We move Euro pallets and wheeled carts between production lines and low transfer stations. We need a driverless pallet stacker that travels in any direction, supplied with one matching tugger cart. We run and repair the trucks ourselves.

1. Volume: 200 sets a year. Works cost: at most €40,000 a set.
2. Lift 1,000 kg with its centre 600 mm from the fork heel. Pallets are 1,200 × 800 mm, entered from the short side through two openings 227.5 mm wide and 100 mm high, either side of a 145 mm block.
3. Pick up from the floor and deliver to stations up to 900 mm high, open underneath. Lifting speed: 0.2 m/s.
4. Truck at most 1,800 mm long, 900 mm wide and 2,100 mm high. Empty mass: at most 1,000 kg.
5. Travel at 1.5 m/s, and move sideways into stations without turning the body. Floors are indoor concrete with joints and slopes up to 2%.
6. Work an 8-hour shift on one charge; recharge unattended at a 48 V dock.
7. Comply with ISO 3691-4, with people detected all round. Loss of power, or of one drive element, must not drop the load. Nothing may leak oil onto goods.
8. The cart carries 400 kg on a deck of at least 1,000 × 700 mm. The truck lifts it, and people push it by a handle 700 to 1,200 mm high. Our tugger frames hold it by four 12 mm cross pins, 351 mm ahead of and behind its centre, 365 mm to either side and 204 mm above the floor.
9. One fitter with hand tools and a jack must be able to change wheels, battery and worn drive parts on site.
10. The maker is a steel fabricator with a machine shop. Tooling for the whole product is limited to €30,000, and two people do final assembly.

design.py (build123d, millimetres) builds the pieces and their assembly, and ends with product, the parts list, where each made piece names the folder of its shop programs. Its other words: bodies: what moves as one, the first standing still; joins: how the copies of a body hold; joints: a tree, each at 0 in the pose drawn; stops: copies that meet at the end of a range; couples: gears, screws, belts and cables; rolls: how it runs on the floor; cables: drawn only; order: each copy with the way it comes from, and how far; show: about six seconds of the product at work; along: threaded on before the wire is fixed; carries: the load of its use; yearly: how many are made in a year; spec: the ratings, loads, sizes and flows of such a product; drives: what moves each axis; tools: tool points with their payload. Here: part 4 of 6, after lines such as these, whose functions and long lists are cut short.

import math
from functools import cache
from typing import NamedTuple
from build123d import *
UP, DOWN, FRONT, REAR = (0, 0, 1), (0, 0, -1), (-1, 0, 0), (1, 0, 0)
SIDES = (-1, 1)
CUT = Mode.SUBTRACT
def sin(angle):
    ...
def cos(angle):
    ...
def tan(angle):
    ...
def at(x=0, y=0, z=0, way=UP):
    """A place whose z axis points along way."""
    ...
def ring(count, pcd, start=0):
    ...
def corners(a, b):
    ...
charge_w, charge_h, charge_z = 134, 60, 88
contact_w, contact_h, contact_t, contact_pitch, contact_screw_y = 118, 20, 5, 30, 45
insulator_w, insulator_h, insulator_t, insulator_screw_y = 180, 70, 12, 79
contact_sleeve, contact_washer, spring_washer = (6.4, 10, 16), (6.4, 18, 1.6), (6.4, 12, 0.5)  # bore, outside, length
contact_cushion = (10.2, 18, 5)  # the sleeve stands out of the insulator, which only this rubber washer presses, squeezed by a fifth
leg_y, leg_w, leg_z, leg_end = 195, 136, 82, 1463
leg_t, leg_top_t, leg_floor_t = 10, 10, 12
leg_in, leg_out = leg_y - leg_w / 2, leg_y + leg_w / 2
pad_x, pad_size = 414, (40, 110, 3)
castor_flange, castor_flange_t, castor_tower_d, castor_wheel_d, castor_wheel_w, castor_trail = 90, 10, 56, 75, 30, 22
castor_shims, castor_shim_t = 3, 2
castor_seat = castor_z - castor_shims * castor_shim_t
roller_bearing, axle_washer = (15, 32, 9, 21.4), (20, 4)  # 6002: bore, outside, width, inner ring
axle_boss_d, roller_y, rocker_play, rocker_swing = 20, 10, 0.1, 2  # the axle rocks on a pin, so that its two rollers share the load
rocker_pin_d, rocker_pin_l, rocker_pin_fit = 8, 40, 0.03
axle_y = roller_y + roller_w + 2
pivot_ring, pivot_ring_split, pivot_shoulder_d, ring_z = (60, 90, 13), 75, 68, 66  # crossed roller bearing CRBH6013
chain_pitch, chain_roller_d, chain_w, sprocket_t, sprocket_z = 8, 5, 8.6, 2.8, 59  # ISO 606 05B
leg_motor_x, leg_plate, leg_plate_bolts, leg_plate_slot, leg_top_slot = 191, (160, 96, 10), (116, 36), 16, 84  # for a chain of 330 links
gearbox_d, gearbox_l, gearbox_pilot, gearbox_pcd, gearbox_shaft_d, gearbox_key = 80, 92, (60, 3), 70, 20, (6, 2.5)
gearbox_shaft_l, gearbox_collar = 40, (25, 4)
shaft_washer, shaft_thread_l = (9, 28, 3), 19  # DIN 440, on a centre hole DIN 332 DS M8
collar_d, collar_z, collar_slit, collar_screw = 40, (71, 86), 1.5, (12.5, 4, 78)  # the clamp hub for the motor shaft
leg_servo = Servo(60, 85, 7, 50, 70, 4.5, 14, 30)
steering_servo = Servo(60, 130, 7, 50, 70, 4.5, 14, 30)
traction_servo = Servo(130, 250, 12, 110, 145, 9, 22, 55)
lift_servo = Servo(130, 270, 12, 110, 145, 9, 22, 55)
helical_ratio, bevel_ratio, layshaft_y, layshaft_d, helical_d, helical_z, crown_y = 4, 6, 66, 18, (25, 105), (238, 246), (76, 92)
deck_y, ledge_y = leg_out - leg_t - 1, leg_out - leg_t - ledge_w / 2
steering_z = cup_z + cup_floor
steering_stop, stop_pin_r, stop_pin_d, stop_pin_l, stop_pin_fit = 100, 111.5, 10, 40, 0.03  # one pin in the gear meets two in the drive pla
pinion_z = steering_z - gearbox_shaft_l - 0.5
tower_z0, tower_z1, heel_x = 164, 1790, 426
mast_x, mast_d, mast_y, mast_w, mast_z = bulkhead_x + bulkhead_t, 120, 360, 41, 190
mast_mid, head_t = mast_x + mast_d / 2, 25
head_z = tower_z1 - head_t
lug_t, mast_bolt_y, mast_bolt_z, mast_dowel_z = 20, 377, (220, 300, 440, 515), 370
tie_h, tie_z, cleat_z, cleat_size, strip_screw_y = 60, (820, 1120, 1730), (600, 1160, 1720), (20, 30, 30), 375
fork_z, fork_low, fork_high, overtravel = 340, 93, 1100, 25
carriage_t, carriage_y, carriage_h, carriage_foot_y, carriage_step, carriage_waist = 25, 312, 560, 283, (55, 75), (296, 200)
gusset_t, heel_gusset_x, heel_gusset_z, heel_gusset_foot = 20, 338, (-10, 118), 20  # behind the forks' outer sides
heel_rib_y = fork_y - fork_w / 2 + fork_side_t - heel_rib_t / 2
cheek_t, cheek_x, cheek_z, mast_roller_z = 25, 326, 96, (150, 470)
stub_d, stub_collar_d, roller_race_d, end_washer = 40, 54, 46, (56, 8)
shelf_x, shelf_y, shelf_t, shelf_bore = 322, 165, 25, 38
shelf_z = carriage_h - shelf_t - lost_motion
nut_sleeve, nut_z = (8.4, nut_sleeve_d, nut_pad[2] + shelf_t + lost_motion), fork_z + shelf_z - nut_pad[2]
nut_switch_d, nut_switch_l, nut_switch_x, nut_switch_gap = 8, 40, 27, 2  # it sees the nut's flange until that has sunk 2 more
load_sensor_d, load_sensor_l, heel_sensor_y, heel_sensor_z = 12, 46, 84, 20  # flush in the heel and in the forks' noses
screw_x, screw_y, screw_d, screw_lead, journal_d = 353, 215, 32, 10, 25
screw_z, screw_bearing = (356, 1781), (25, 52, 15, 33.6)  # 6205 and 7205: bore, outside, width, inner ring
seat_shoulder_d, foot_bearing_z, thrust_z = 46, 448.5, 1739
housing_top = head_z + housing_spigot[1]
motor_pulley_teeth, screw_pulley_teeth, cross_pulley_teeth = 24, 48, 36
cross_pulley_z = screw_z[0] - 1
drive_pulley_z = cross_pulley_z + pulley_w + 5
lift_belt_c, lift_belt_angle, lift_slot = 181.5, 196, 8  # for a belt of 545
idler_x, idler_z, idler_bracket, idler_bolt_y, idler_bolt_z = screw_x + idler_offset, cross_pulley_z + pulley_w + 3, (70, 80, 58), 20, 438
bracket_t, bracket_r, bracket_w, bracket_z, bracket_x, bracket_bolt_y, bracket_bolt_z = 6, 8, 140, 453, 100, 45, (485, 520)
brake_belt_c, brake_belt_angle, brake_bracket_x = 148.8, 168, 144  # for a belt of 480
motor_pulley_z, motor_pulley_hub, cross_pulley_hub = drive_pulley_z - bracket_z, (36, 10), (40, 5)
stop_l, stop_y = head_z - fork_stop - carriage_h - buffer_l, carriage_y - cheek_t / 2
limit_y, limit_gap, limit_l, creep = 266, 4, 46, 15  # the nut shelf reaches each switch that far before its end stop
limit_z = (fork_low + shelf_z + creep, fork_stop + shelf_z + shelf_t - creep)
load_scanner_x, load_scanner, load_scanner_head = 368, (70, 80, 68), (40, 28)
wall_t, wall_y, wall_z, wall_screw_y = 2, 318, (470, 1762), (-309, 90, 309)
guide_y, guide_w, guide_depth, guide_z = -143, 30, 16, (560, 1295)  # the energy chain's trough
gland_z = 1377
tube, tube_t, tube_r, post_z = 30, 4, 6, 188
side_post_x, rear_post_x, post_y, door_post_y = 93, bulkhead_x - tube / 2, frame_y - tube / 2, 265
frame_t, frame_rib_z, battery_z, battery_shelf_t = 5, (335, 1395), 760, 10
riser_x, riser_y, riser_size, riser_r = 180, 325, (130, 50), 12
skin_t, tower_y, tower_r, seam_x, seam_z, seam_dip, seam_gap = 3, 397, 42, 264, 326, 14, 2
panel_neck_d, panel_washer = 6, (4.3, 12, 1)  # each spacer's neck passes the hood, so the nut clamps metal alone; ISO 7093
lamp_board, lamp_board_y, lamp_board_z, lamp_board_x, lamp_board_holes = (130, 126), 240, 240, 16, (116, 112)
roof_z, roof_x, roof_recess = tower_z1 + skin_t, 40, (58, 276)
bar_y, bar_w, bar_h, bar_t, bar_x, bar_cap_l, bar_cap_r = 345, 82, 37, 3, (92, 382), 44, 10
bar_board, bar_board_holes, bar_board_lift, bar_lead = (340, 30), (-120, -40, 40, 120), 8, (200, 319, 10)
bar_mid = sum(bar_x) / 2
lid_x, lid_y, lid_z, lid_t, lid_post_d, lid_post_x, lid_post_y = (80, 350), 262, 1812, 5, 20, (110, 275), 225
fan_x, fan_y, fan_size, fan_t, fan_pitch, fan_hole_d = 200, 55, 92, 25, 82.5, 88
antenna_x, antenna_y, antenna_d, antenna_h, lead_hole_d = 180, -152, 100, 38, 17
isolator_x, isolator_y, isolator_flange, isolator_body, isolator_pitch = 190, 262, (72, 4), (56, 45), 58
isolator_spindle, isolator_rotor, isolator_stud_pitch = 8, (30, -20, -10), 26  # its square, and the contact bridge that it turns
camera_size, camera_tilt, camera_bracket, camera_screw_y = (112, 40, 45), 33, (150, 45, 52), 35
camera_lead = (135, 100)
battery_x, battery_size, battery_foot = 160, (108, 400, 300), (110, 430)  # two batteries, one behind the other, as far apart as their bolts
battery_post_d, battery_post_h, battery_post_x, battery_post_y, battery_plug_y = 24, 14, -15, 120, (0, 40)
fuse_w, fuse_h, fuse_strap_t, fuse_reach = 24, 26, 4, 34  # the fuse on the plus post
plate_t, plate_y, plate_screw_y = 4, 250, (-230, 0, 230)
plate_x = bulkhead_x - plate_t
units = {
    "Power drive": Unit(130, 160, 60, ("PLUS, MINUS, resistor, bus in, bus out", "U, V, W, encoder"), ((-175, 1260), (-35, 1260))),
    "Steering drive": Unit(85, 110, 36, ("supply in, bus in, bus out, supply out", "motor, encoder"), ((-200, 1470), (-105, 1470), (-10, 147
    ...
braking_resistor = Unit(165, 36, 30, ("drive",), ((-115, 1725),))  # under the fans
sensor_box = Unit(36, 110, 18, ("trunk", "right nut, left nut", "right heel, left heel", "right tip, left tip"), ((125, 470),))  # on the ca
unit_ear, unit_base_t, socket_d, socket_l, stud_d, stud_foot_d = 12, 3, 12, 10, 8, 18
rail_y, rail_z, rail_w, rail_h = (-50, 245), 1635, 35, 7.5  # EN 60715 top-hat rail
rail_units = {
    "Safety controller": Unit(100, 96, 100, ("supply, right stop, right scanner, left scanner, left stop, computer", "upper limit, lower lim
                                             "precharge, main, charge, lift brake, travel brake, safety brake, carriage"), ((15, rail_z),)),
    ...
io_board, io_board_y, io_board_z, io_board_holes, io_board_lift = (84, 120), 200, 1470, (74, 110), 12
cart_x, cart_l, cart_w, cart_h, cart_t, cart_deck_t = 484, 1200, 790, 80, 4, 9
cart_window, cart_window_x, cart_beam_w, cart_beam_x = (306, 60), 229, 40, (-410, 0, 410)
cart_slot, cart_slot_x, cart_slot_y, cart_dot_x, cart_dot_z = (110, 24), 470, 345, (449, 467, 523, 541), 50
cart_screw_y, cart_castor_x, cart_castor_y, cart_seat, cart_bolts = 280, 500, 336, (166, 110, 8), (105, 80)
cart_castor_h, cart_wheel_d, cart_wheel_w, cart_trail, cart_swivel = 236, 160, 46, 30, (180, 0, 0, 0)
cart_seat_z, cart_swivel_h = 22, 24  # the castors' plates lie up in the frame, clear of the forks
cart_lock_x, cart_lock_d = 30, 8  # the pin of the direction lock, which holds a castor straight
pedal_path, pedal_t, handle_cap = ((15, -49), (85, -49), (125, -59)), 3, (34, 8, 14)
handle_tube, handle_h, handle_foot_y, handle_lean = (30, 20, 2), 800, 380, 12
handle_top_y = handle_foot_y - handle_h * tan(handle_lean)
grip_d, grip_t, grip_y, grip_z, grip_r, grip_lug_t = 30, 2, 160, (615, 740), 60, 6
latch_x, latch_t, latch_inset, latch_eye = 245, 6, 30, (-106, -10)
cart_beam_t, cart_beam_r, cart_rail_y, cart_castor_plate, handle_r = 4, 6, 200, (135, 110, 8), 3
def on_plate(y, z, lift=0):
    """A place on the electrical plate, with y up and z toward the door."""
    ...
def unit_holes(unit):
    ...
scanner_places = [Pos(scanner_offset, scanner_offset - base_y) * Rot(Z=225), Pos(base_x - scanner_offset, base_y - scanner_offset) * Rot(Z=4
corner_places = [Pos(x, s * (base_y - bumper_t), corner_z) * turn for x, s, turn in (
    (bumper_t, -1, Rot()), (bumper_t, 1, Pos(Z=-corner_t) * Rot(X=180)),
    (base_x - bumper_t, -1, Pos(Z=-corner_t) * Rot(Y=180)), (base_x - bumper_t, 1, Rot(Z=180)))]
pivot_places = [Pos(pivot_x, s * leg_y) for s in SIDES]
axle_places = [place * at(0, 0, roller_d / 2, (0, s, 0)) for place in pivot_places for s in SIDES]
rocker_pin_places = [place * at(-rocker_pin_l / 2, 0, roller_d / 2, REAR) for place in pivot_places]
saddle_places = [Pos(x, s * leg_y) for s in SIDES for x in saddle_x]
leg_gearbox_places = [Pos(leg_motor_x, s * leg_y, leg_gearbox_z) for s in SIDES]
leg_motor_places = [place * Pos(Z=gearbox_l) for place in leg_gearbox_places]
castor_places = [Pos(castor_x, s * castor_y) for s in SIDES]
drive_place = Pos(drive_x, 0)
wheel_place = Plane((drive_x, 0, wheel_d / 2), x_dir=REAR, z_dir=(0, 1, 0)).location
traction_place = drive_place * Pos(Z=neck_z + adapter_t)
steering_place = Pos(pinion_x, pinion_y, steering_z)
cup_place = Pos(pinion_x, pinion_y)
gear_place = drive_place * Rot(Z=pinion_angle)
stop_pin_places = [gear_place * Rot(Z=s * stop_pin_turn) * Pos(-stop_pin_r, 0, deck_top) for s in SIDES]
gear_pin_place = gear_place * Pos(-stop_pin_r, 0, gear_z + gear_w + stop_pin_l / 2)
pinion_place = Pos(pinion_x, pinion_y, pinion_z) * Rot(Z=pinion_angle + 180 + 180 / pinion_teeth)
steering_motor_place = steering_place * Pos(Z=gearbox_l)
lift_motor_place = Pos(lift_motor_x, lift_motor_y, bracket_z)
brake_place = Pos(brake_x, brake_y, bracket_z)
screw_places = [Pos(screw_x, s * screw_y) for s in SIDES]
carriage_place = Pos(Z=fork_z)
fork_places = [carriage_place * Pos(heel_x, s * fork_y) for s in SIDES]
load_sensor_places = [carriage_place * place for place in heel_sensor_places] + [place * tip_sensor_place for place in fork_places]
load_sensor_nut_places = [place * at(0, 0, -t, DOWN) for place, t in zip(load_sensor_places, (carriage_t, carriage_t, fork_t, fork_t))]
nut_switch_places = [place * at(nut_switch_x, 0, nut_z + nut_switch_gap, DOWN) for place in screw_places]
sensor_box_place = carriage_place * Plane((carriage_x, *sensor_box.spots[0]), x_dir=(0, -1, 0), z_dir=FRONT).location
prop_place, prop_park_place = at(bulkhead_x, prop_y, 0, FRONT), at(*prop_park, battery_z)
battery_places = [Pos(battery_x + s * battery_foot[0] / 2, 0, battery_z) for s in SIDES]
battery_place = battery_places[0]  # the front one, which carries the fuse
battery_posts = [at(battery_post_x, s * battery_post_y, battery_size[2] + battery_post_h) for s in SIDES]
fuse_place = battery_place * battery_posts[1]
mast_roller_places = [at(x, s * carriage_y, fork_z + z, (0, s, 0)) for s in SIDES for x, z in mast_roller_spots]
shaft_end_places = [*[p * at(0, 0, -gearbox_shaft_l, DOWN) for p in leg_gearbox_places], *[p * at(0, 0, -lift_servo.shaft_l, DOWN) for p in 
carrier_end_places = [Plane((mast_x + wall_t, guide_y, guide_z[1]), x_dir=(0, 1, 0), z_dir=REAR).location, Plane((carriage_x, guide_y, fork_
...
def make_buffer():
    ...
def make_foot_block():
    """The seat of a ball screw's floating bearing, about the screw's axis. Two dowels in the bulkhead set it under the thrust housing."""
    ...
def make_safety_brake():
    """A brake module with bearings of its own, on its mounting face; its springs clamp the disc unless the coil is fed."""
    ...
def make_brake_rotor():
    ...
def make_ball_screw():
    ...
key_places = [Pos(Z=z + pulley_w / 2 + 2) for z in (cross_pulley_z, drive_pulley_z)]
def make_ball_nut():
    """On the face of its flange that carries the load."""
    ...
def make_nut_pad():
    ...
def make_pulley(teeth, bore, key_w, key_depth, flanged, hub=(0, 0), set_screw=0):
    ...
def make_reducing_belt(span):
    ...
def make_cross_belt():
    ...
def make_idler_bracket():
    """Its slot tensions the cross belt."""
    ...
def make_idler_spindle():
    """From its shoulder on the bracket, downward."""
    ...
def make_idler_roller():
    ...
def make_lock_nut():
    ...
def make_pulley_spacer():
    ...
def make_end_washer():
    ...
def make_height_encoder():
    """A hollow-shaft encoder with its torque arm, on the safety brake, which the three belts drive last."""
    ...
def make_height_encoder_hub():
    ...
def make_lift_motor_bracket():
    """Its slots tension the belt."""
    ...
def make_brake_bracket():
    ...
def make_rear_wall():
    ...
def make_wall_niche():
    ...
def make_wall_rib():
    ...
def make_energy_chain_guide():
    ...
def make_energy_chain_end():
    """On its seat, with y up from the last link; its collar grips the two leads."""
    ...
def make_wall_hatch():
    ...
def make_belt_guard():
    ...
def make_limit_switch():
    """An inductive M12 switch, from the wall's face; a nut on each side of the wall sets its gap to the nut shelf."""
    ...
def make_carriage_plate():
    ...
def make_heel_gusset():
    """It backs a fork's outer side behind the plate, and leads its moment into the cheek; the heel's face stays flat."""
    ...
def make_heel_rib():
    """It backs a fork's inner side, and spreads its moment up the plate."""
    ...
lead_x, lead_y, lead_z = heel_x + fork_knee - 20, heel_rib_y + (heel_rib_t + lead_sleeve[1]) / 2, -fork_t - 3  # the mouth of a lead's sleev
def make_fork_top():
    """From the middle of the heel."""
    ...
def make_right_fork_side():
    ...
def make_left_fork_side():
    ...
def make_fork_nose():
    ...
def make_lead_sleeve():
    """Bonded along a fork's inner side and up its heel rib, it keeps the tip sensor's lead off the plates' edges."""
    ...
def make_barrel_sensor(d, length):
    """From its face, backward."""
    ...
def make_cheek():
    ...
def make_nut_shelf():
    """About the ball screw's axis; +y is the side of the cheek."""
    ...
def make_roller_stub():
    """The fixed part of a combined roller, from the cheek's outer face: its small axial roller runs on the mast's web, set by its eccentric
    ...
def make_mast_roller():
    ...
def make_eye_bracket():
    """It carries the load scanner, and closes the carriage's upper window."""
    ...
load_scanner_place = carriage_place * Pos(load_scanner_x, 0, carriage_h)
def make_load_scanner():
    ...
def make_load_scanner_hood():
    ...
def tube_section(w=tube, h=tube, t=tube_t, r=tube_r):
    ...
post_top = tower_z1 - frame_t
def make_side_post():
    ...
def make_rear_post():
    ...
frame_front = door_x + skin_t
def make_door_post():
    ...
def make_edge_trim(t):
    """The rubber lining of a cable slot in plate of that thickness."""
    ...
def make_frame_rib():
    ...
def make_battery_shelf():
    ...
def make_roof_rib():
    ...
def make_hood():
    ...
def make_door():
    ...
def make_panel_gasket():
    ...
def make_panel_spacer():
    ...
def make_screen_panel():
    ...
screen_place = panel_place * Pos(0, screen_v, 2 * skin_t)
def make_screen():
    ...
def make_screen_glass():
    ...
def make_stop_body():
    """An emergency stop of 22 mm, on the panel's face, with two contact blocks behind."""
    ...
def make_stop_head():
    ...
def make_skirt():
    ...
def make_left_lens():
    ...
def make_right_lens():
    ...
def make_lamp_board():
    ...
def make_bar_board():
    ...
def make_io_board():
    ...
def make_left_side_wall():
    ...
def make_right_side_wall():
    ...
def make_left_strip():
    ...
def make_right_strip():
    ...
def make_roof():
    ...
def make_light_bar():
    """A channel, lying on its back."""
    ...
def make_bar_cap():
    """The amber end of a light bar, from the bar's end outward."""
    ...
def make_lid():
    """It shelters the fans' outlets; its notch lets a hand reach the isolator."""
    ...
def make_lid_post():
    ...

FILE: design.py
def make_camera_bracket():
    w, foot, leaf = camera_bracket
    x, z = camera_knee
    with BuildPart() as bracket:
        with BuildSketch(Plane.XZ):
            add(bent([(x - leaf * sin(camera_tilt), z + leaf * cos(camera_tilt)), (x, z), (x + foot, z)], skin_t, 4))
        extrude(amount=w / 2, both=True)
        clearance_holes("Camera bracket screw", skin_t)
        clearance_holes("Camera screw", skin_t)
    return bracket.part


def make_camera():
    w, h, d = camera_size
    with BuildPart() as camera:
        with BuildSketch():
            RectangleRounded(w, h, 6)
        extrude(amount=d)
        chamfer(camera.edges().group_by(Axis.Z)[-1], 2)
        holes([at(x, 0, d) for x in (-34, 0, 34)], 18, 2)  # lenses and projector
        boss(socket_d, 0, socket_l, [at(-w / 2, 0, 15, FRONT)])
        tapped_holes("Camera screw", skin_t, 8, camera_place)
    return camera.part


isolator_studs = {name: at(x, y, -isolator_body[1] - socket_l, DOWN) for name, (x, y) in zip(("DOCK IN", "IN", "DOCK OUT", "OUT"), corners(isolator_stud_pitch, isolator_stud_pitch))}


def make_isolator():
    """The main switch, on the roof: one pole for the battery and one for the dock."""
    w, t = isolator_flange
    with BuildPart() as switch:
        with BuildSketch():
            RectangleRounded(w, w, 6)
        extrude(amount=t)
        boss(isolator_body[0], -isolator_body[1], 0)
        terminals(isolator_studs)
        with BuildSketch(Plane.XY.offset(t)):
            Rectangle(isolator_spindle, isolator_spindle)
        extrude(amount=isolator_rotor[2] - t, mode=CUT)
        boss(*isolator_rotor, mode=CUT)
        clearance_holes("Isolator screw", t, origin=isolator_place)
    return switch.part


def make_isolator_handle():
    foot = isolator_flange[1]
    with BuildPart() as handle:
        revolve(half_section([(0, foot), (24, foot), (24, foot + 6, 1.5), (0, foot + 6)]), Axis.Z)
        with BuildSketch(Plane.XY.offset(foot)):
            SlotOverall(46, 12)
        extrude(amount=lid_top - roof_z - foot)
        with BuildSketch(Plane.XY.offset(foot)):
            Rectangle(isolator_spindle, isolator_spindle)
        extrude(amount=isolator_rotor[2] - foot)
        boss(*isolator_rotor)
        boss(7, -6, 6, [at(12, 0, foot + 13, (0, 1, 0))], CUT)  # for a padlock
    return handle.part


def make_antenna():
    with BuildPart() as antenna:
        boss(antenna_d, 0, antenna_h)
        fillet(antenna.edges().group_by(Axis.Z)[-1], 14)
        boss(16, -16, 0)
    return antenna.part


@cache
def make_fan():
    with BuildPart() as fan:
        with BuildSketch():
            RectangleRounded(fan_size, fan_size, 5)
            Circle(fan_hole_d / 2, mode=CUT)
            circles(corners(fan_pitch, fan_pitch), 4)
        extrude(amount=-fan_t)
        with BuildSketch():
            Circle(17)
            with PolarLocations(30, 4):
                Rectangle(30, 4)
        extrude(amount=-3)
        boss(8, -fan_t + 4, 0)
    return fan.part


@cache
def make_impeller():
    with BuildPart() as impeller:
        boss(34, 2 - fan_t, -3.1)
        with Locations(*[Rot(Z=360 * k / 7) * Pos(28, 0, -13) * Rot(X=45) for k in range(7)]):
            Box(27, 20, 1.2)
        boss(8.1, 3.9 - fan_t, 0, mode=CUT)
    return impeller.part


# ---------------------------------------------------------------- battery and electrical plate
@cache
def make_battery():
    w, length, h = battery_size
    with BuildPart() as battery:
        with BuildSketch():
            RectangleRounded(w, length, 8)
        extrude(amount=h)
        chamfer(battery.edges().group_by(Axis.Z)[-1], 3)
        with BuildSketch():
            RectangleRounded(w - 8, battery_foot[1] + 24, 6)
            circles([(0, s * battery_foot[1] / 2) for s in SIDES], clearance[8])
        extrude(amount=4)
        boss(battery_post_d, -battery_post_h, 0, battery_posts)
        tapped_holes("Fuse screw", fuse_strap_t, battery_post_h + 2, battery_place)
        boss(socket_d, h, h + socket_l, [at(battery_post_x, y) for y in battery_plug_y])
        for s in SIDES:  # grips
            block(-w / 2, 12 - w / 2, s * 60, s * 160, h - 80, h - 50, CUT)
    return battery.part


fuse_stud = at(0, fuse_reach, fuse_h + socket_l)


def make_battery_fuse():
    """A cube fuse on its strap, from the top of the plus post."""
    with BuildPart() as fuse:
        with BuildSketch():
            rectangle(-fuse_w / 2, fuse_w / 2, -fuse_w / 2, fuse_reach + fuse_w / 2, 3)
            Circle(clearance[8] / 2, mode=CUT)
        extrude(amount=fuse_strap_t)
        with BuildSketch():
            with Locations((0, fuse_reach)):
                RectangleRounded(fuse_w, fuse_w, 3)
        extrude(amount=fuse_h)
        terminals({"OUT": fuse_stud})
    return fuse.part


def make_electrical_plate():
    with BuildPart() as plate:
        with BuildSketch(Plane.YZ.offset(plate_x)):
            rectangle(-plate_y, plate_y, tie_z[1] - tie_h / 2, tie_z[2] + tie_h / 2 - 2, 6)
            circles([(guide_y, gland_z)], lead_hole_d)
        extrude(amount=plate_t)
        clearance_holes("Plate screw", plate_t)
        tapped_holes("Unit screw", unit_base_t, plate_t)
        tapped_holes("Resistor screw", unit_base_t, plate_t)
        tapped_holes("Rail screw", 1, plate_t)
        boss(standoff_d, 0, plate_t, io_standoff_places, CUT)
    return plate.part


def unit_sockets(unit):
    """The mouths of a unit's terminals, by name."""
    rows = [row.split(", ") for row in unit.rows]
    row_pitch = (unit.h - 24) / max(len(rows) - 1, 1)
    return {name: at((k - (len(row) - 1) / 2) * unit.w / len(row), ((len(rows) - 1) / 2 - j) * row_pitch, unit.d + socket_l) for j, row in enumerate(rows) for k, name in enumerate(row)}


@cache
def make_unit(unit):
    with BuildPart() as case:
        with BuildSketch():
            RectangleRounded(unit.w, unit.h + 2 * unit_ear, 3)
            circles(unit_holes(unit), clearance[4])
        extrude(amount=unit_base_t)
        with BuildSketch():
            RectangleRounded(unit.w, unit.h, 4)
        extrude(amount=unit.d)
        if min(unit.w, unit.h) > 70:  # cooling fins
            with BuildSketch(Plane.XY.offset(unit.d)):
                with GridLocations(10, 0, int(unit.w / 10) - 1, 1):
                    Rectangle(6, unit.h - 48)
            extrude(amount=-12, mode=CUT)
        terminals(unit_sockets(unit))
    return case.part


def make_rail():
    half = rail_w / 2
    with BuildPart() as rail:
        with BuildSketch(Plane.YZ):
            add(outline(both_halves([(13.5, 0), (13.5, rail_h - 1), (half, rail_h - 1), (half, rail_h), (12.5, rail_h), (12.5, 1)])))
        extrude(amount=(rail_y[1] - rail_y[0]) / 2, both=True)
        clearance_holes("Rail screw", 1, origin=rail_place)
    return rail.part


rail_place = on_plate(sum(rail_y) / 2, rail_z)


def make_rail_unit(name):
    """A unit whose foot hooks behind both lips of the rail."""
    unit, half = rail_units[name], rail_w / 2
    with BuildPart() as case:
        with BuildSketch(Plane.YZ):
            add(outline(both_halves([(half, rail_h), (half, rail_h - 1), (half - 0.6, rail_h - 1), (half + 0.5, 3), (half + 3, 3), (half + 3, rail_h + 4), (half + 6, rail_h + 4), (half + 6, 3), (unit.h / 2, 3), (unit.h / 2, unit.d, 3)])))
        extrude(amount=unit.w / 2, both=True)
        terminals(unit_sockets(unit))
    return case.part


# ---------------------------------------------------------------- the tugger cart; z = 0 is the underside of its frame
@cache
def make_cart_side():
    with BuildPart() as side:
        with BuildSketch(Plane.XZ):
            rectangle(-cart_l / 2, cart_l / 2, 0, cart_h)
            with Locations(*[(s * cart_window_x, cart_h / 2 - 4) for s in SIDES]):
                RectangleRounded(*cart_window, 4, mode=CUT)
            circles([(s * x, cart_dot_z) for s in SIDES for x in cart_dot_x], 9)
        extrude(amount=cart_t / 2, both=True)
    return side.part


cart_inner_y = cart_w / 2 - cart_t


@cache
def make_cart_end():
    with BuildPart() as end:
        with BuildSketch(Plane.YZ):
            rectangle(-cart_inner_y, cart_inner_y, 0, cart_h)
        extrude(amount=cart_t / 2, both=True)
    return end.part


@cache
def make_cart_beam():
    with BuildPart() as beam:
        with BuildSketch(Plane.XZ):
            with Locations((0, cart_h / 2)):
                add(tube_section(cart_beam_w, cart_h, cart_beam_t, cart_beam_r))
        extrude(amount=cart_inner_y, both=True)
        tapped_holes("Cart deck screw", cart_deck_t, cart_beam_t, cart_place)
    return beam.part


@cache
def make_cart_rail():
    with BuildPart() as rail:
        with BuildSketch(Plane.YZ):
            with Locations((0, cart_h / 2)):
                add(tube_section(cart_beam_w, cart_h, cart_beam_t, cart_beam_r))
        extrude(amount=(cart_beam_x[2] - cart_beam_w) / 2, both=True)
    return rail.part


@cache
def make_cart_seat():
    reach = cart_l / 2 - cart_t - cart_castor_x
    with BuildPart() as seat:
        with BuildSketch():
            rectangle(reach - cart_seat[0], reach, -cart_seat[1] / 2, cart_seat[1] / 2)
            circles(corners(*cart_bolts), clearance[10])
        extrude(amount=cart_seat[2])
    return seat.part


@cache
def make_cart_latch():
    """The catch by which a tugger frame holds the cart; its eye hangs under the frame."""
    with BuildPart() as latch:
        with BuildSketch(Plane.XZ):
            add(outline([(-145, 14), (-122, 14), (-116, -24, 6), (-96, -24, 6), (-90, 14), (40, 14, 8), (40, 58, 8), (-50, 58, 8), (-60, 36, 8), (-145, 36)]))
            circles([latch_eye], 13)
            circles([(-20, 36), (18, 36)], 20)
        extrude(amount=latch_t / 2, both=True)
    return latch.part


def make_cart_deck():
    with BuildPart() as deck:
        with BuildSketch(Plane.XY.offset(cart_h)):
            RectangleRounded(cart_l, cart_w, 4)
            with Locations(*corners(2 * cart_slot_x, 2 * cart_slot_y)):
                SlotOverall(*cart_slot, mode=CUT)
        extrude(amount=cart_deck_t)
        countersinks("Cart deck screw", cart_deck_t, cart_place)
    return deck.part


@cache
def make_handle_upright():
    """Along its own axis, with both ends mitred level."""
    length, slope = handle_h / cos(handle_lean), tan(handle_lean)
    with BuildPart() as upright:
        with BuildSketch(Plane.XY.offset(-10)):
            add(tube_section(*handle_tube, handle_r))
        extrude(amount=length + 20)
        split(bisect_by=Plane((0, 0, 0), z_dir=(0, -slope, 1)), keep=Keep.TOP)
        split(bisect_by=Plane((0, 0, length), z_dir=(0, -slope, 1)), keep=Keep.BOTTOM)
    return upright.part


handle_bar_y = round(handle_top_y + 20)


def make_handle_bar():
    with BuildPart() as bar:
        with BuildSketch(Plane.XZ):
            add(tube_section(t=handle_tube[2], r=handle_r))
        extrude(amount=handle_bar_y, both=True)
    return bar.part


@cache
def make_handle_cap():
    """From the end of the handle bar, outward."""
    w, h, plug = handle_cap
    with BuildPart() as cap:
        with BuildSketch():
            RectangleRounded(w, w, handle_r + 2)
        extrude(amount=h)
        chamfer(cap.edges().group_by(Axis.Z)[-1], 2)
        with BuildSketch():
            RectangleRounded(tube - 2 * handle_tube[2], tube - 2 * handle_tube[2], handle_r - handle_tube[2])
        extrude(amount=-plug)
    return cap.part


@cache
def make_grip_lug():
    with BuildPart() as lug:
        with BuildSketch(Plane.XZ):
            rectangle(-grip_d / 2, grip_d / 2, grip_z[1], handle_h)
        extrude(amount=grip_lug_t / 2, both=True)
    return lug.part


def make_grip():
    with BuildPart() as grip:
        with BuildLine(Plane.YZ) as path:
            FilletPolyline((-grip_y, grip_z[1]), (-grip_y, grip_z[0]), (grip_y, grip_z[0]), (grip_y, grip_z[1]), radius=grip_r)
        with BuildSketch(Plane((0, -grip_y, grip_z[1]))):
            Circle(grip_d / 2)
            Circle(grip_d / 2 - grip_t, mode=CUT)
        sweep(path=path.line)
    return grip.part


cart_axle_z = cart_wheel_d / 2 - cart_castor_h


@cache
def make_cart_castor_plate():
    with BuildPart() as plate:
        with BuildSketch():
            RectangleRounded(*cart_castor_plate[:2], 8)
            circles(corners(*cart_bolts), clearance[10])
        extrude(amount=-cart_castor_plate[2])
        boss(76, -cart_swivel_h, -cart_castor_plate[2])
        boss(cart_lock_d, -cart_swivel_h - 6, -cart_castor_plate[2], [Pos(-cart_lock_x, 0)])
    return plate.part


@cache
def make_cart_castor_fork():
    half, guard_z = cart_wheel_w / 2, cart_axle_z - 46
    with BuildPart() as fork:
        with BuildSketch(Plane.XZ):
            add(outline([(-42, -cart_swivel_h), (-16, guard_z), (cart_trail + 26, guard_z), (46, -cart_swivel_h)]))
        extrude(amount=half + 7, both=True)
        with BuildSketch(Plane.XY.offset(guard_z)):  # foot guard
            rectangle(cart_trail - 90, cart_trail + 90, -half - 10, half + 10, 26)
            rectangle(cart_trail - 86, cart_trail + 86, -half - 6, half + 6, 22, CUT)
        extrude(amount=36)
        block(-50, 70, -half - 1, half + 1, guard_z, -cart_swivel_h - 8, CUT)
        boss(18, -half - 14, half + 14, [at(cart_trail, 0, cart_axle_z, (0, 1, 0))])
        boss(cart_lock_d + 0.4, -cart_swivel_h - 8, -cart_swivel_h, [Pos(s * cart_lock_x, 0) for s in SIDES], CUT)
    return fork.part


@cache
def make_cart_pedal():
    """The brake pedal of the two castors under the handle."""
    with BuildPart() as pedal:
        with BuildSketch(Plane.XZ):
            add(bent(pedal_path, pedal_t, 2 * pedal_t))
        extrude(amount=cart_wheel_w / 2 + 1, both=True)
    return pedal.part


@cache
def make_cart_wheel():
    half, r = cart_wheel_w / 2, cart_wheel_d / 2 - 10
    with BuildPart() as wheel:
        revolve(half_section([(9, -half), (20, -half), (24, -8), (r - 10, -8), (r - 6, -half), (r, -half), (r, half), (r - 6, half), (r - 10, 8), (24, 8), (20, half), (9, half)]), Axis.Z)
        holes([at(x, y, 8) for x, y in ring(5, 86)], 26, 16)
    return wheel.part


@cache
def make_cart_tread():
    half, r = cart_wheel_w / 2, cart_wheel_d / 2
    with BuildPart() as tread:
        revolve(half_section([(r - 10, -half), (r, -half, 3), (r, half, 3), (r - 10, half)]), Axis.Z)
    return tread.part


# ---------------------------------------------------------------- assembly
cart_axle_places = [place * at(cart_trail, 0, cart_axle_z, (0, 1, 0)) for place in cart_wheel_places]
roller_bearing_places = [place * Pos(Z=z) for place in axle_places for z in (roller_y, axle_y - roller_bearing[2])]
thrust_bearing_places = [place * Pos(Z=thrust_z + k * screw_bearing[2]) for place in screw_places for k in (0, 1)]
limit_places = [at(mast_x + wall_t, limit_y, z, REAR) for z in limit_z]
limit_nut_places = [place * side for place in limit_places for side in (at(), at(0, 0, -wall_t, DOWN))]
idler_place = Pos(idler_x, 0, idler_z)
fan_places = [Pos(fan_x, s * fan_y, post_top) for s in SIDES]
pinion_turn = Pos(Z=steering_z - pinion_z)

if __name__ == "__main__":
    assembly = Compound(children=[
        Location() * make_bumper(),  # Bumper-1
        Location() * make_bulkhead(),  # Bulkhead-1
        Location() * make_floor_plate(),  # Floor plate-1
        *[Pos(Y=s * (leg_in + leg_t / 2)) * make_leg_inner_side() for s in SIDES],  # Leg inner side
        *[Pos(Y=s * (leg_out - leg_t / 2)) * make_leg_outer_side() for s in SIDES],  # Leg outer side
        *[Pos(Y=s * leg_y) * make_leg_top() for s in SIDES],  # Leg top
        *[Pos(Y=s * leg_y) * make_leg_bottom() for s in SIDES],  # Leg bottom
        pivot_places[0] * make_leg_tip(False),  # Open leg tip-1
        pivot_places[1] * make_leg_tip(True),  # Guarded leg tip-1
        *[pivot_places[1] * Rot(Z=turn) * make_wheel_guard() for turn in (180, 0)],  # Wheel guard
        *[place * make_corner_plate() for place in corner_places],  # Corner plate
        *[place * make_scanner_seat() for place in scanner_places],  # Scanner seat
        *[place * make_castor_shelf() for place in castor_places],  # Castor shelf
        *[Pos(Y=s * ledge_y) * make_ledge() for s in SIDES],  # Ledge
        *[Pos(pad_x, s * leg_y, leg_z) * make_fork_pad() for s in SIDES],  # Fork pad
        *[place * Pos(Z=ring_z) * make_pivot_ring(True) for place in pivot_places],  # Pivot outer ring
        *[place * Pos(Z=ring_z) * make_pivot_ring(False) for place in pivot_places],  # Pivot inner ring
        *[place * make_clamp_ring() for place in pivot_places],  # Clamp ring
        *[place * make_pivot_sensor() for place in pivot_places],  # Pivot sensor
        *[place * make_chain_saddle() for place in saddle_places],  # Chain saddle
        *[place * make_pivot() for place in pivot_places],  # Pivot
        pivot_places[0] * make_leg_cap(),  # Dark leg cap-1
        pivot_places[1] * make_leg_cap(),  # Bright leg cap-1
        *[place * make_axle() for place in axle_places[::2]],  # Axle
        *[place * make_leg_roller() for place in axle_places],  # Leg roller
        *[place * make_inner_ring(roller_bearing) for place in roller_bearing_places],  # Roller bearing inner
        *[place * make_outer_ring(roller_bearing) for place in roller_bearing_places],  # Roller bearing outer
        *[place * make_pin(rocker_pin_d + rocker_pin_fit, rocker_pin_l, 0.8) for place in rocker_pin_places],  # Rocker pin
        *[place * make_roller_spacer() for place in axle_places],  # Roller spacer
        *[place * make_axle_washer() for place in axle_places],  # Axle washer
        *[place * make_leg_motor_plate() for place in leg_gearbox_places],  # Leg motor plate
        *[place * make_gearbox() for place in leg_gearbox_places],  # Leg gearbox
        *[place * make_gearbox_output() for place in leg_gearbox_places],  # Leg gearbox output
        *[place * make_gearbox_input() for place in leg_gearbox_places],  # Leg gearbox input
        *[place * make_servo(leg_servo) for place in leg_motor_places],  # Leg motor
        *[place * make_rotor(leg_servo) for place in leg_motor_places],  # Leg rotor
        *[Pos(leg_motor_x, s * leg_y) * make_sprocket() for s in SIDES],  # Sprocket
        *[Pos(leg_motor_x, s * leg_y, sprocket_z) * make_chain() for s in SIDES],  # Chain
        *[place * make_ring(8.4, 16, washer_t) for place in leg_washer_places],  # Leg plate washer
        *[place * make_ring(*shaft_washer) for place in shaft_end_places],  # Shaft washer
        *[place * Pos(Z=castor_seat + k * castor_shim_t) * make_castor_shim() for place in castor_places for k in range(castor_shims)],  # Castor shim
        *[place * make_castor_housing() for place in castor_places],  # Castor housing
        *[place * make_castor_fork() for place in castor_places],  # Castor fork
        *[place * at(castor_trail, 0, castor_wheel_d / 2, (0, 1, 0)) * make_castor_wheel() for place in castor_places],  # Castor wheel
        *[place * make_scanner_cradle() for place in scanner_places],  # Scanner cradle
        *[place * make_level_foot() for place in scanner_places],  # Levelling foot
        *[place * make_clinch_nut(5) for place in foot_nut_places],  # Foot nut
        *[place * make_scanner() for place in scanner_places],  # Safety scanner
        *[place * make_nut(5, 8, 4.7) for place in level_nut_places],  # Levelling nut
        Location() * make_insulator(),  # Insulator-1
        *[Pos(Z=charge_z + s * contact_pitch / 2) * make_contact() for s in SIDES],  # Charging contact
        *[place * make_ring(*contact_sleeve) for place in contact_sleeve_places],  # Contact sleeve
        *[place * Pos(Z=insulator_t) * make_ring(*contact_cushion) for place in contact_sleeve_places],  # Contact cushion
        *[place * Pos(Z=contact_sleeve[2]) * make_ring(*contact_washer) for place in contact_sleeve_places],  # Contact washer
        *[place * make_cable_lug() for place in lug_places],  # Cable lug
        *[place * make_ring(*spring_washer) for place in spring_washer_places],  # Contact spring washer
        *[place * make_nut(6, 10, 5.2) for place in contact_nut_places],  # Contact nut
        Location() * make_deck(),  # Drive plate-1
        drive_place * make_slewing_outer(),  # Slewing outer ring-1
        drive_place * make_slewing_inner(),  # Slewing inner ring-1
        gear_place * make_steering_gear(),  # Steering gear-1
        drive_place * make_wheel_gearbox(),  # Wheel gearbox-1
        drive_place * make_wheel_gearbox_input(),  # Wheel gearbox input-1
        drive_place * Pos(Y=layshaft_y) * make_wheel_gearbox_layshaft(),  # Wheel gearbox layshaft-1
        wheel_place * make_wheel_hub(),  # Wheel gearbox output-1
        wheel_place * make_wheel_rim(),  # Wheel rim-1
        wheel_place * make_tyre(),  # Tyre-1
        traction_place * make_motor_adapter(),  # Motor adapter-1
        traction_place * make_servo(traction_servo),  # Traction motor-1
        traction_place * make_rotor(traction_servo),  # Traction rotor-1
        *[place * Pos(Z=-stop_pin_l) * make_pin(stop_pin_d + stop_pin_fit, stop_pin_l, 1) for place in (*stop_pin_places, gear_pin_place)],  # Stop pin
        cup_place * make_gearbox_cup(),  # Gearbox cup-1
        pinion_place * make_pinion(),  # Pinion-1
        steering_place * make_gearbox(),  # Steering gearbox-1
        pinion_place * pinion_turn * make_gearbox_output(),  # Steering gearbox output-1
        steering_place * make_gearbox_input(),  # Steering gearbox input-1
        steering_motor_place * make_servo(steering_servo),  # Steering motor-1
        steering_motor_place * make_rotor(steering_servo),  # Steering rotor-1
        *[place * Pos(Z=-dowel_l) * make_pin(dowel_d, dowel_l, 0.8) for place in deck_dowel_places + mast_dowel_places + head_dowel_places + block_dowel_places],  # Dowel
        *[Pos(mast_mid, s * mast_y) * Rot(Z=turn) * make_mast_channel() for s, turn in zip(SIDES, (0, 180))],  # Mast channel
        *[Pos(mast_x + lug_t / 2, s * mast_y) * Rot(Z=turn) * make_mast_lug() for s, turn in zip(SIDES, (180, 0))],  # Mast lug
        *[Pos(Z=z) * make_mast_tie() for z in tie_z],  # Mast tie
        *[Pos(heel_x - skin_t, s * strip_screw_y, z) * make_cleat() for s in SIDES for z in cleat_z],  # Cleat
        Location() * make_head_plate(),  # Head plate-1
        *[place * make_thrust_housing() for place in screw_places],  # Thrust housing
        *[place * make_outer_ring(screw_bearing) for place in thrust_bearing_places],  # Thrust bearing outer
        *[place * make_inner_ring(screw_bearing) for place in thrust_bearing_places],  # Thrust bearing inner
        *[place * Pos(Z=housing_top) * make_lock_nut() for place in screw_places],  # Lock nut
        *[Pos(mast_mid, s * stop_y, head_z) * make_stop_post() for s in SIDES],  # Stop post
        *[Pos(mast_mid, s * stop_y, head_z - stop_l) * make_buffer() for s in SIDES],  # Buffer
        *[place * make_foot_block() for place in screw_places],  # Foot block
        *[place * Pos(Z=foot_bearing_z) * make_outer_ring(screw_bearing) for place in screw_places],  # Foot bearing outer
        *[place * Pos(Z=foot_bearing_z) * make_inner_ring(screw_bearing) for place in screw_places],  # Foot bearing inner
        *[place * make_ball_screw() for place in screw_places],  # Ball screw
        *[place * Pos(Z=nut_z) * make_ball_nut() for place in screw_places],  # Ball nut
        *[place * Pos(Z=nut_z) * make_nut_pad() for place in screw_places],  # Nut pad
        *[place * Pos(Z=-nut_sleeve[2]) * make_ring(*nut_sleeve) for place in nut_washer_places],  # Nut sleeve
        *[place * make_ring(*shaft_washer) for place in nut_washer_places],  # Nut washer
        *[place * key_place * make_key() for place in screw_places for key_place in key_places],  # Key
        *[place * make_pulley_spacer() for place in screw_places],  # Pulley spacer
        *[place * Pos(Z=cross_pulley_z) * make_pulley(cross_pulley_teeth, journal_d, 8, 3.3, True, cross_pulley_hub) for place in screw_places],  # Cross pulley
        *[place * Pos(Z=drive_pulley_z) * make_pulley(screw_pulley_teeth, journal_d, 8, 3.3, True) for place in screw_places],  # Screw pulley
        *[place * Pos(Z=motor_pulley_z) * make_pulley(motor_pulley_teeth, lift_servo.shaft_d, 6, 2.8, True, motor_pulley_hub, 5) for place in (lift_motor_place, brake_place)],  # Motor pulley
        screw_places[0] * Pos(Z=cross_pulley_z) * Rot(Z=90) * make_cross_belt(),  # Cross belt-1
        screw_places[1] * Pos(Z=drive_pulley_z) * Rot(Z=lift_belt_angle) * make_reducing_belt(lift_belt_c),  # Lift belt-1
        screw_places[0] * Pos(Z=drive_pulley_z) * Rot(Z=brake_belt_angle) * make_reducing_belt(brake_belt_c),  # Brake belt-1
        Location() * make_idler_bracket(),  # Idler bracket-1
        idler_place * make_idler_spindle(),  # Idler spindle-1
        idler_place * make_idler_roller(),  # Idler roller-1
        idler_place * Pos(Z=bracket_t) * make_ring(*idler_washer),  # Idler washer-1
        Location() * make_brake_bracket(),  # Brake bracket-1
        brake_place * make_safety_brake(),  # Safety brake-1
        brake_place * make_brake_rotor(),  # Brake rotor-1
        brake_place * make_height_encoder(),  # Height encoder-1
        brake_place * make_height_encoder_hub(),  # Height encoder hub-1
        *[place * Pos(Z=-end_washer[1]) * make_end_washer() for place in screws["Roller screw"].places + screws["Pulley screw"].places],  # End washer
        Location() * make_lift_motor_bracket(),  # Lift motor bracket-1
        lift_motor_place * make_servo(lift_servo),  # Lift motor-1
        lift_motor_place * make_rotor(lift_servo),  # Lift rotor-1
        *[place * make_ring(8.4, 16, washer_t) for place in lift_washer_places],  # Lift motor washer
        *[place * make_nyloc(8, 13, 6.8, 9.2) for place in lift_nut_places],  # Lift motor nut
        *[place * make_ring(8.4, 16, washer_t) for place in brake_washer_places],  # Brake washer
        Location() * make_rear_wall(),  # Rear wall-1
        Location() * make_wall_niche(),  # Wall niche-1
        Location() * make_wall_rib(),  # Wall rib-1
        Location() * make_energy_chain_guide(),  # Energy chain guide-1

        *[place * make_energy_chain_end() for place in carrier_end_places],  # Energy chain end
        Location() * make_wall_hatch(),  # Wall hatch-1
        *[place * make_clinch_nut(4) for place in hatch_nut_places],  # Hatch nut
        Location() * make_belt_guard(),  # Belt guard-1
        *[place * make_limit_switch() for place in limit_places],  # Limit switch
        *[place * make_nut(12, 17, 4) for place in limit_nut_places],  # Limit switch nut
        carriage_place * make_carriage_plate(),  # Carriage plate-1
        *[place * make_fork_top() for place in fork_places],  # Fork top
        *[place * make_left_fork_side() for place in fork_places],  # Left fork side
        *[place * make_right_fork_side() for place in fork_places],  # Right fork side
        *[place * make_fork_nose() for place in fork_places],  # Fork nose
        *[carriage_place * Pos(Y=s * (carriage_y - cheek_t - gusset_t / 2)) * make_heel_gusset() for s in SIDES],  # Heel gusset
        *[carriage_place * Pos(Y=s * heel_rib_y) * make_heel_rib() for s in SIDES],  # Heel rib
        *[carriage_place * Pos(Y=s * (carriage_y - cheek_t / 2)) * make_cheek() for s in SIDES],  # Cheek
        *[place * Pos(Z=fork_z + shelf_z + shelf_t / 2) * Rot(X=turn) * make_nut_shelf() for place, turn in zip(screw_places, (180, 0))],  # Nut shelf
        *[place * make_roller_stub() for place in mast_roller_places],  # Roller stub
        *[place * make_mast_roller() for place in mast_roller_places],  # Mast roller
        *[place * make_barrel_sensor(load_sensor_d, load_sensor_l) for place in load_sensor_places],  # Load sensor
        *[place * make_nut(load_sensor_d, 17, 4) for place in load_sensor_nut_places],  # Load sensor nut
        *[carriage_place * Pos(Y=s * lead_y) * make_lead_sleeve() for s in SIDES],  # Lead sleeve
        *[place * make_barrel_sensor(nut_switch_d, nut_switch_l) for place in nut_switch_places],  # Lift-off switch
        *[place * Pos(nut_switch_x, 0, fork_z + shelf_z + shelf_t) * Rot(Z=30) * make_nut(nut_switch_d, 13, 4) for place in screw_places],  # Lift-off switch nut
        sensor_box_place * make_unit(sensor_box),  # Sensor box-1
        carriage_place * make_eye_bracket(),  # Eye bracket-1
        load_scanner_place * make_load_scanner(),  # Load scanner-1
        load_scanner_place * Pos(Z=load_scanner[2]) * make_load_scanner_hood(),  # Load scanner hood-1
        *[Pos(side_post_x, s * post_y) * make_side_post() for s in SIDES],  # Side post
        *[Pos(rear_post_x, s * post_y) * make_rear_post() for s in SIDES],  # Rear post
        *[Pos(frame_front + tube / 2, s * door_post_y) * make_door_post() for s in SIDES],  # Door post
        *[Pos(Z=z) * make_frame_rib() for z in frame_rib_z],  # Frame rib
        Location() * make_battery_shelf(),  # Battery shelf-1
        *[Pos(riser_x, s * riser_y, z) * make_edge_trim(frame_t) for z in frame_rib_z for s in SIDES],  # Rib trim
        *[Pos(riser_x, s * riser_y, battery_z - battery_shelf_t) * make_edge_trim(battery_shelf_t) for s in SIDES],  # Shelf trim
        Location() * make_roof_rib(),  # Roof rib-1
        prop_park_place * make_prop_bolt(),  # Prop bolt-1
        *[place * make_battery() for place in battery_places],  # Battery
        fuse_place * make_battery_fuse(),  # Battery fuse-1
        Location() * make_electrical_plate(),  # Electrical plate-1
        *[on_plate(*spot) * make_unit(units["Power drive"]) for spot in units["Power drive"].spots],  # Power drive
        *[on_plate(*spot) * make_unit(units["Steering drive"]) for spot in units["Steering drive"].spots],  # Steering drive
        *[on_plate(*spot) * make_unit(units["Converter"]) for spot in units["Converter"].spots],  # Converter
        *[on_plate(*spot) * make_unit(units["Computer"]) for spot in units["Computer"].spots],  # Computer
        *[on_plate(*spot) * make_unit(units["Contactor"]) for spot in units["Contactor"].spots],  # Contactor
        *[on_plate(*spot) * make_unit(units["Fuse holder"]) for spot in units["Fuse holder"].spots],  # Fuse holder
        *[on_plate(*spot) * make_unit(units["Distribution block"]) for spot in units["Distribution block"].spots],  # Distribution block
        on_plate(*braking_resistor.spots[0]) * make_unit(braking_resistor),  # Braking resistor-1
        at(plate_x, guide_y, gland_z, REAR) * make_grommet(lead_hole_d, plate_t),  # Plate grommet-1
        *[on_plate(*spot) * make_unit(units["Precharge resistor"]) for spot in units["Precharge resistor"].spots],  # Precharge resistor
        *[on_plate(*spot) * make_unit(units["Sounder"]) for spot in units["Sounder"].spots],  # Sounder
        rail_place * make_rail(),  # Rail-1
        on_plate(*rail_units["Safety controller"].spots[0]) * make_rail_unit("Safety controller"),  # Safety controller-1
        on_plate(*rail_units["Network switch"].spots[0]) * make_rail_unit("Network switch"),  # Network switch-1
        on_plate(*rail_units["Wireless client"].spots[0]) * make_rail_unit("Wireless client"),  # Wireless client-1
        on_plate(*rail_units["Terminal block"].spots[0]) * make_rail_unit("Terminal block"),  # Terminal block-1
        io_board_place * make_io_board(),  # IO board-1
        *[place * make_ring(3, standoff_d, io_board_lift) for place in io_standoff_places],  # Board standoff
        *[place * make_fan() for place in fan_places],  # Fan
        *[place * make_impeller() for place in fan_places],  # Fan impeller
        Location() * make_left_side_wall(),  # Left side wall-1
        Location() * make_right_side_wall(),  # Right side wall-1
        Location() * make_left_strip(),  # Left strip-1
        Location() * make_right_strip(),  # Right strip-1
        Location() * make_skirt(),  # Skirt-1
        Location() * make_left_lens(),  # Left lens-1
        Location() * make_right_lens(),  # Right lens-1
        *[place * make_lamp_board() for place in lamp_board_places],  # Lamp board
        *[place * make_ring(3, standoff_d, lamp_board_x) for place in lamp_standoff_places],  # Lamp standoff
        Location() * make_hood(),  # Hood-1
        Location() * make_door(),  # Door-1
        panel_place * make_panel_gasket(),  # Panel gasket-1
        panel_place * make_screen_panel(),  # Screen panel-1
        *[place * make_stud() for place in panel_stud_places],  # Panel stud
        *[place * Pos(Z=skin_t) * make_panel_spacer() for place in panel_stud_places],  # Panel spacer
        *[place * make_ring(*panel_washer) for place in panel_washer_places],  # Panel washer
        *[place * make_nyloc(4, 7, 3.2, 5) for place in panel_nut_places],  # Panel nut
        screen_place * make_screen(),  # Screen-1
        screen_place * make_screen_glass(),  # Screen glass-1
        *[place * make_stop_body() for place in stop_places],  # Stop button
        *[place * make_stop_head() for place in stop_places],  # Stop button head
        *[place * at(0, 0, -skin_t, DOWN) * make_ring(22, 29, 7) for place in stop_places],  # Stop button nut
        Location() * make_roof(),  # Roof-1
        *[Pos(bar_mid, s * bar_y, roof_z + bar_h) * Rot(X=180) * make_light_bar() for s in SIDES],  # Light bar
        *[place * make_bar_cap() for place in bar_cap_places],  # Bar cap
        *[place * make_bar_board() for place in bar_board_places],  # Bar board
        *[place * make_ring(3, standoff_d, bar_board_lift) for place in bar_standoff_places],  # Bar standoff
        isolator_place * make_isolator(),  # Isolator-1
        isolator_place * make_isolator_handle(),  # Isolator handle-1
        Location() * make_lid(),  # Lid-1
        *[Pos(x, s * lid_post_y, roof_z) * make_lid_post() for s in SIDES for x in lid_post_x],  # Lid post
        *[Pos(bar_lead[0], s * bar_lead[1], tower_z1) * make_grommet(bar_lead[2], skin_t) for s in SIDES],  # Bar grommet
        *[Pos(x, y, tower_z1) * make_grommet(lead_hole_d, skin_t) for x, y in ((antenna_x, antenna_y), camera_lead)],  # Roof grommet
        Pos(*camera_lead, lid_z) * make_grommet(lead_hole_d, lid_t),  # Lid grommet-1
        at(mast_x, guide_y, gland_z, REAR) * make_grommet(lead_hole_d, wall_t),  # Wall grommet-1
        Location() * make_camera_bracket(),  # Camera bracket-1
        camera_place * make_camera(),  # Camera-1
        Pos(antenna_x, antenna_y, lid_top) * make_antenna(),  # Antenna-1
        at(antenna_x, antenna_y, lid_z, DOWN) * make_nut(16, 22, 5),  # Antenna nut-1
        *[cart_place * Pos(Y=s * (cart_w - cart_t) / 2) * make_cart_side() for s in SIDES],  # Cart side
        *[cart_place * Pos(X=s * (cart_l - cart_t) / 2) * make_cart_end() for s in SIDES],  # Cart end
        *[cart_place * Pos(X=x) * make_cart_beam() for x in cart_beam_x],  # Cart beam
        *[cart_place * Pos(x, y) * make_cart_rail() for x, y in corners(cart_beam_x[2], 2 * cart_rail_y)],  # Cart rail
        *[place * Rot(Z=turn) * make_cart_seat() for place, turn in zip(cart_castor_places, (180, 180, 0, 0))],  # Cart seat
        *[cart_place * Pos(x, y) * Rot(Z=180 * (x > 0)) * make_cart_latch() for x, y in corners(2 * latch_x, cart_w - 2 * latch_inset)],  # Cart latch
        cart_place * make_cart_deck(),  # Cart deck-1
        *[cart_place * Pos(handle_x, s * handle_foot_y) * Rot(Z=turn) * Rot(X=-handle_lean) * make_handle_upright() for s, turn in zip(SIDES, (0, 180))],  # Handle upright
        cart_place * Pos(handle_x, 0, handle_h + tube / 2) * make_handle_bar(),  # Handle bar-1
        *[cart_place * at(handle_x, s * handle_bar_y, handle_h + tube / 2, (0, s, 0)) * make_handle_cap() for s in SIDES],  # Handle cap
        *[cart_place * Pos(handle_x, s * grip_y) * make_grip_lug() for s in SIDES],  # Grip lug
        cart_place * Pos(X=handle_x) * make_grip(),  # Grip-1
        *[place * make_cart_castor_plate() for place in cart_castor_places],  # Cart castor plate
        *[place * make_cart_castor_fork() for place in cart_wheel_places],  # Cart castor fork
        *[place * make_cart_pedal() for place in cart_wheel_places[2:]],  # Cart pedal
        *[place * make_cart_wheel() for place in cart_axle_places],  # Cart wheel
        *[place * make_cart_tread() for place in cart_axle_places],  # Cart tread
        *[place * make_nyloc(10, 16, 8.4, 11.4) for place in cart_nut_places],  # Cart castor nut
        *fitted("Guard screw"),  # Guard screw
        *fitted("Cap screw"),  # Cap screw
        *fitted("Axle screw"),  # Axle screw
        *fitted("Leg gearbox screw"),  # Leg gearbox screw
        *fitted("Leg plate bolt"),  # Leg plate bolt
        *fitted("Sprocket screw"),  # Sprocket screw
        *fitted("Servo screw"),  # Servo screw
        *fitted("Collar screw"),  # Collar screw
        *fitted("Castor bolt"),  # Castor bolt
        *fitted("Wheel bolt"),  # Wheel bolt
        *fitted("Inner ring bolt"),  # Inner ring bolt
        *fitted("Outer ring bolt"),  # Outer ring bolt
        *fitted("Adapter screw"),  # Adapter screw
        *fitted("Traction motor bolt"),  # Traction motor bolt
        *fitted("Steering gearbox screw"),  # Steering gearbox screw
        *fitted("Pinion screw"),  # Pinion screw
        *fitted("Deck bolt"),  # Deck bolt
        *fitted("Mast bolt"),  # Mast bolt
        *fitted("Wall screw"),  # Wall screw
        *fitted("Hatch screw"),  # Hatch screw
        *fitted("Block bolt"),  # Block bolt
        *fitted("Roller screw"),  # Roller screw
        *fitted("Nut bolt"),  # Nut bolt
        *fitted("Pulley screw"),  # Pulley screw
        *fitted("Motor pulley screw"),  # Motor pulley screw
        *fitted("Encoder screw"),  # Encoder screw
        *fitted("Idler bracket bolt"),  # Idler bracket bolt
        *fitted("Idler bolt"),  # Idler bolt
        *fitted("Bracket bolt"),  # Bracket bolt
        *fitted("Lift motor bolt"),  # Lift motor bolt
        *fitted("Belt guard screw"),  # Belt guard screw
        *fitted("Housing screw"),  # Housing screw
        *fitted("Head screw"),  # Head screw
        *fitted("Stop screw"),  # Stop screw
        *fitted("Eye bracket screw"),  # Eye bracket screw
        *fitted("Load scanner screw"),  # Load scanner screw
        *fitted("Seat screw"),  # Seat screw
        *fitted("Scanner screw"),  # Scanner screw
        *fitted("Levelling screw"),  # Levelling screw
        *fitted("Insulator screw"),  # Insulator screw
        *fitted("Contact screw"),  # Contact screw
        *fitted("Frame bolt"),  # Frame bolt
        *fitted("Battery bolt"),  # Battery bolt
        *fitted("Plate screw"),  # Plate screw
        *fitted("Unit screw"),  # Unit screw
        *fitted("Rail screw"),  # Rail screw
        *fitted("Board screw"),  # Board screw
        *fitted("Lamp board screw"),  # Lamp board screw
        *fitted("Bar board screw"),  # Bar board screw
        *fitted("Side wall screw"),  # Side wall screw
        *fitted("Skirt screw"),  # Skirt screw
        *fitted("Strip screw"),  # Strip screw
        *fitted("Hood screw"),  # Hood screw
        *fitted("Door screw"),  # Door screw
        *fitted("Screen screw"),  # Screen screw
        *fitted("Fan screw"),  # Fan screw
        *fitted("Bar screw"),  # Bar screw
        *fitted("Lid screw"),  # Lid screw
        *fitted("Camera bracket screw"),  # Camera bracket screw
        *fitted("Camera screw"),  # Camera screw
        *fitted("Cart deck screw"),  # Cart deck screw
        *fitted("Cart castor bolt"),  # Cart castor bolt
        *fitted("Clamp screw"),  # Clamp screw
        *fitted("Sensor screw"),  # Sensor screw
        *fitted("Saddle screw"),  # Saddle screw
        *fitted("Jack screw"),  # Jack screw
        *fitted("Shaft screw"),  # Shaft screw
        *fitted("Cup screw"),  # Cup screw
        *fitted("Brake bracket bolt"),  # Brake bracket bolt
        *fitted("Brake bolt"),  # Brake bolt
        *fitted("Sensor box screw"),  # Sensor box screw
        *fitted("Fuse screw"),  # Fuse screw
        *fitted("Lock nut screw"),  # Lock nut screw
        *fitted("Energy chain screw"),  # Energy chain screw
        *fitted("Resistor screw"),  # Resistor screw
        *fitted("Isolator screw"),  # Isolator screw
    ])


# ---------------------------------------------------------------- the product's lists
def n(name, *numbers):
    return [f"{name}-{k}" for k in numbers]


def first(name, count):
    return n(name, *range(1, count + 1))


def share(name, k, each):
    """The k-th set of copies, counted from 0."""
    return n(name, *range(k * each + 1, (k + 1) * each + 1))


def every(name):
    return first(name, len(screws[name].places))


def one(*names):
    return [f"{name}-1" for name in names]


def made(material, finish, *names, **more):
    return {name: {"folder": name.lower().replace(" ", "_"), "material": material, "finish": finish, **more} for name in names}


def bought(what, finish, grams, material="steel", **more):
    return {"bought": what, "finish": finish, "material": material, "grams": grams, **more}


def thread(place, m, start, depth, male=False, lead=None):
    return {"male": male, "d": m, "pitch": lead or pitch[m], "from": list((place * Pos(Z=-start)).position), "to": list((place * Pos(Z=-start - depth)).position)}


def threads(name, origin, start, depth, count=None):
    return [thread(place, screws[name].m, start, depth) for place in seen_from(origin, name)[:count]]


def hard_clinch_nut(m):
    """Type SP, which is harder than the stainless sheet that it is pressed into."""
    return {"bought": f"CLINCH M{m}", "finish": BRIGHT, "material": "stainless steel A286, precipitation hardened"}


S355, S235, ALU, ALU_BAR, STAINLESS, C45 = "structural steel S355", "mild steel S235", "aluminium 5052-H32", "aluminium 6061-T6", "stainless steel 304", "steel C45"
BLACK, WHITE, BLUE, GREY, ZINC, BRIGHT = "#2b2f33 paint", "#dcdddf paint", "#2a417c paint", "#8c9196 paint", "zinc steel", "stainless steel"
gearbox_threads = [thread(at(x, y, 0, DOWN), 6, 0, 14) for x, y in ring(4, gearbox_pcd, 45)] + [thread(at(x, y, gearbox_l), 4, 0, 12) for x, y in ring(4, leg_servo.pcd, 45)]
shaft_threads = [thread(at(0, 0, -gearbox_shaft_l, DOWN), 8, 0, shaft_thread_l)]
lift_shaft_threads = [thread(at(0, 0, -lift_servo.shaft_l, DOWN), 8, 0, shaft_thread_l)]
collar_threads = [thread(at(*collar_screw, (0, 1, 0)), 5, collar_screw[1] + collar_slit / 2, 14)]
PIVOT_RING, SLEWING_RING = "sealed crossed roller bearing CRBH6013 with one-piece rings, 60 x 90 x 13, static 24 kN", "sealed crossed roller slewing bearing RU148G, 90 x 210 x 25"
LEG_GEARBOX, STEERING_GEARBOX = "planetary gearbox size 80, 100:1, 110 Nm", "planetary gearbox size 80, 40:1, 110 Nm, output on taper roller bearings for 4.8 kN radial"
WHEEL_GEARBOX, BALL_SCREW = "bevel-helical wheel gearbox 24:1, 450 Nm, wheel load 1500 kg", "ball screw 32 x 10 with flanged nut and wipers, ends machined, two flange holes tapped"
LEG_MOTOR, STEERING_MOTOR = "servo motor 48 V 200 W 0.64 Nm with multiturn absolute safety encoder", "servo motor 48 V 400 W 1.27 Nm with multiturn absolute safety encoder"
TRACTION_MOTOR = "servo motor 48 V 2 kW 6.4 Nm with safety encoder and 24 V spring brake of 8 Nm with hand release"
LIFT_MOTOR = "servo motor 48 V 3 kW 12 Nm with absolute encoder and 24 V spring brake of 12 Nm with hand release"
SAFETY_BRAKE = "spring-applied safety brake module 16 Nm, size 10, 24 V 30 W, with its own bearings, two shaft ends and hand release"
ISOLATOR, SHAFT_WASHER = "two-pole battery isolator switch 80 V 250 A, lockable, with shrouded studs, for panel mounting", "washer DIN 440, 9 x 28 x 3"
CASTOR, CART_CASTOR = "spring-loaded swivel castor 75 mm, polyurethane, 250 kg, spring of 100 N/mm, 600 N at the fitted height with 12 mm of travel left", "swivel castor 160 mm with foot guard and direction lock"
MAST_ROLLER, ENCODER = "combined mast roller bearing 4.056, 77.7 x 23, 37 high, 48 kN, with adjustable axial roller and a tapped stub of 40", "absolute multiturn hollow-shaft encoder 15 mm with clamp hub, CANopen, 24 V"
THRUST_BEARING, STOP_BUTTON = "sealed angular contact ball bearing 7205, 25 x 52 x 15", "emergency stop button 22 mm, 2 NC contacts, 24 V"
IDLER = "belt idler roller 50 x 38 on sealed bearings, spindle tapped M10"
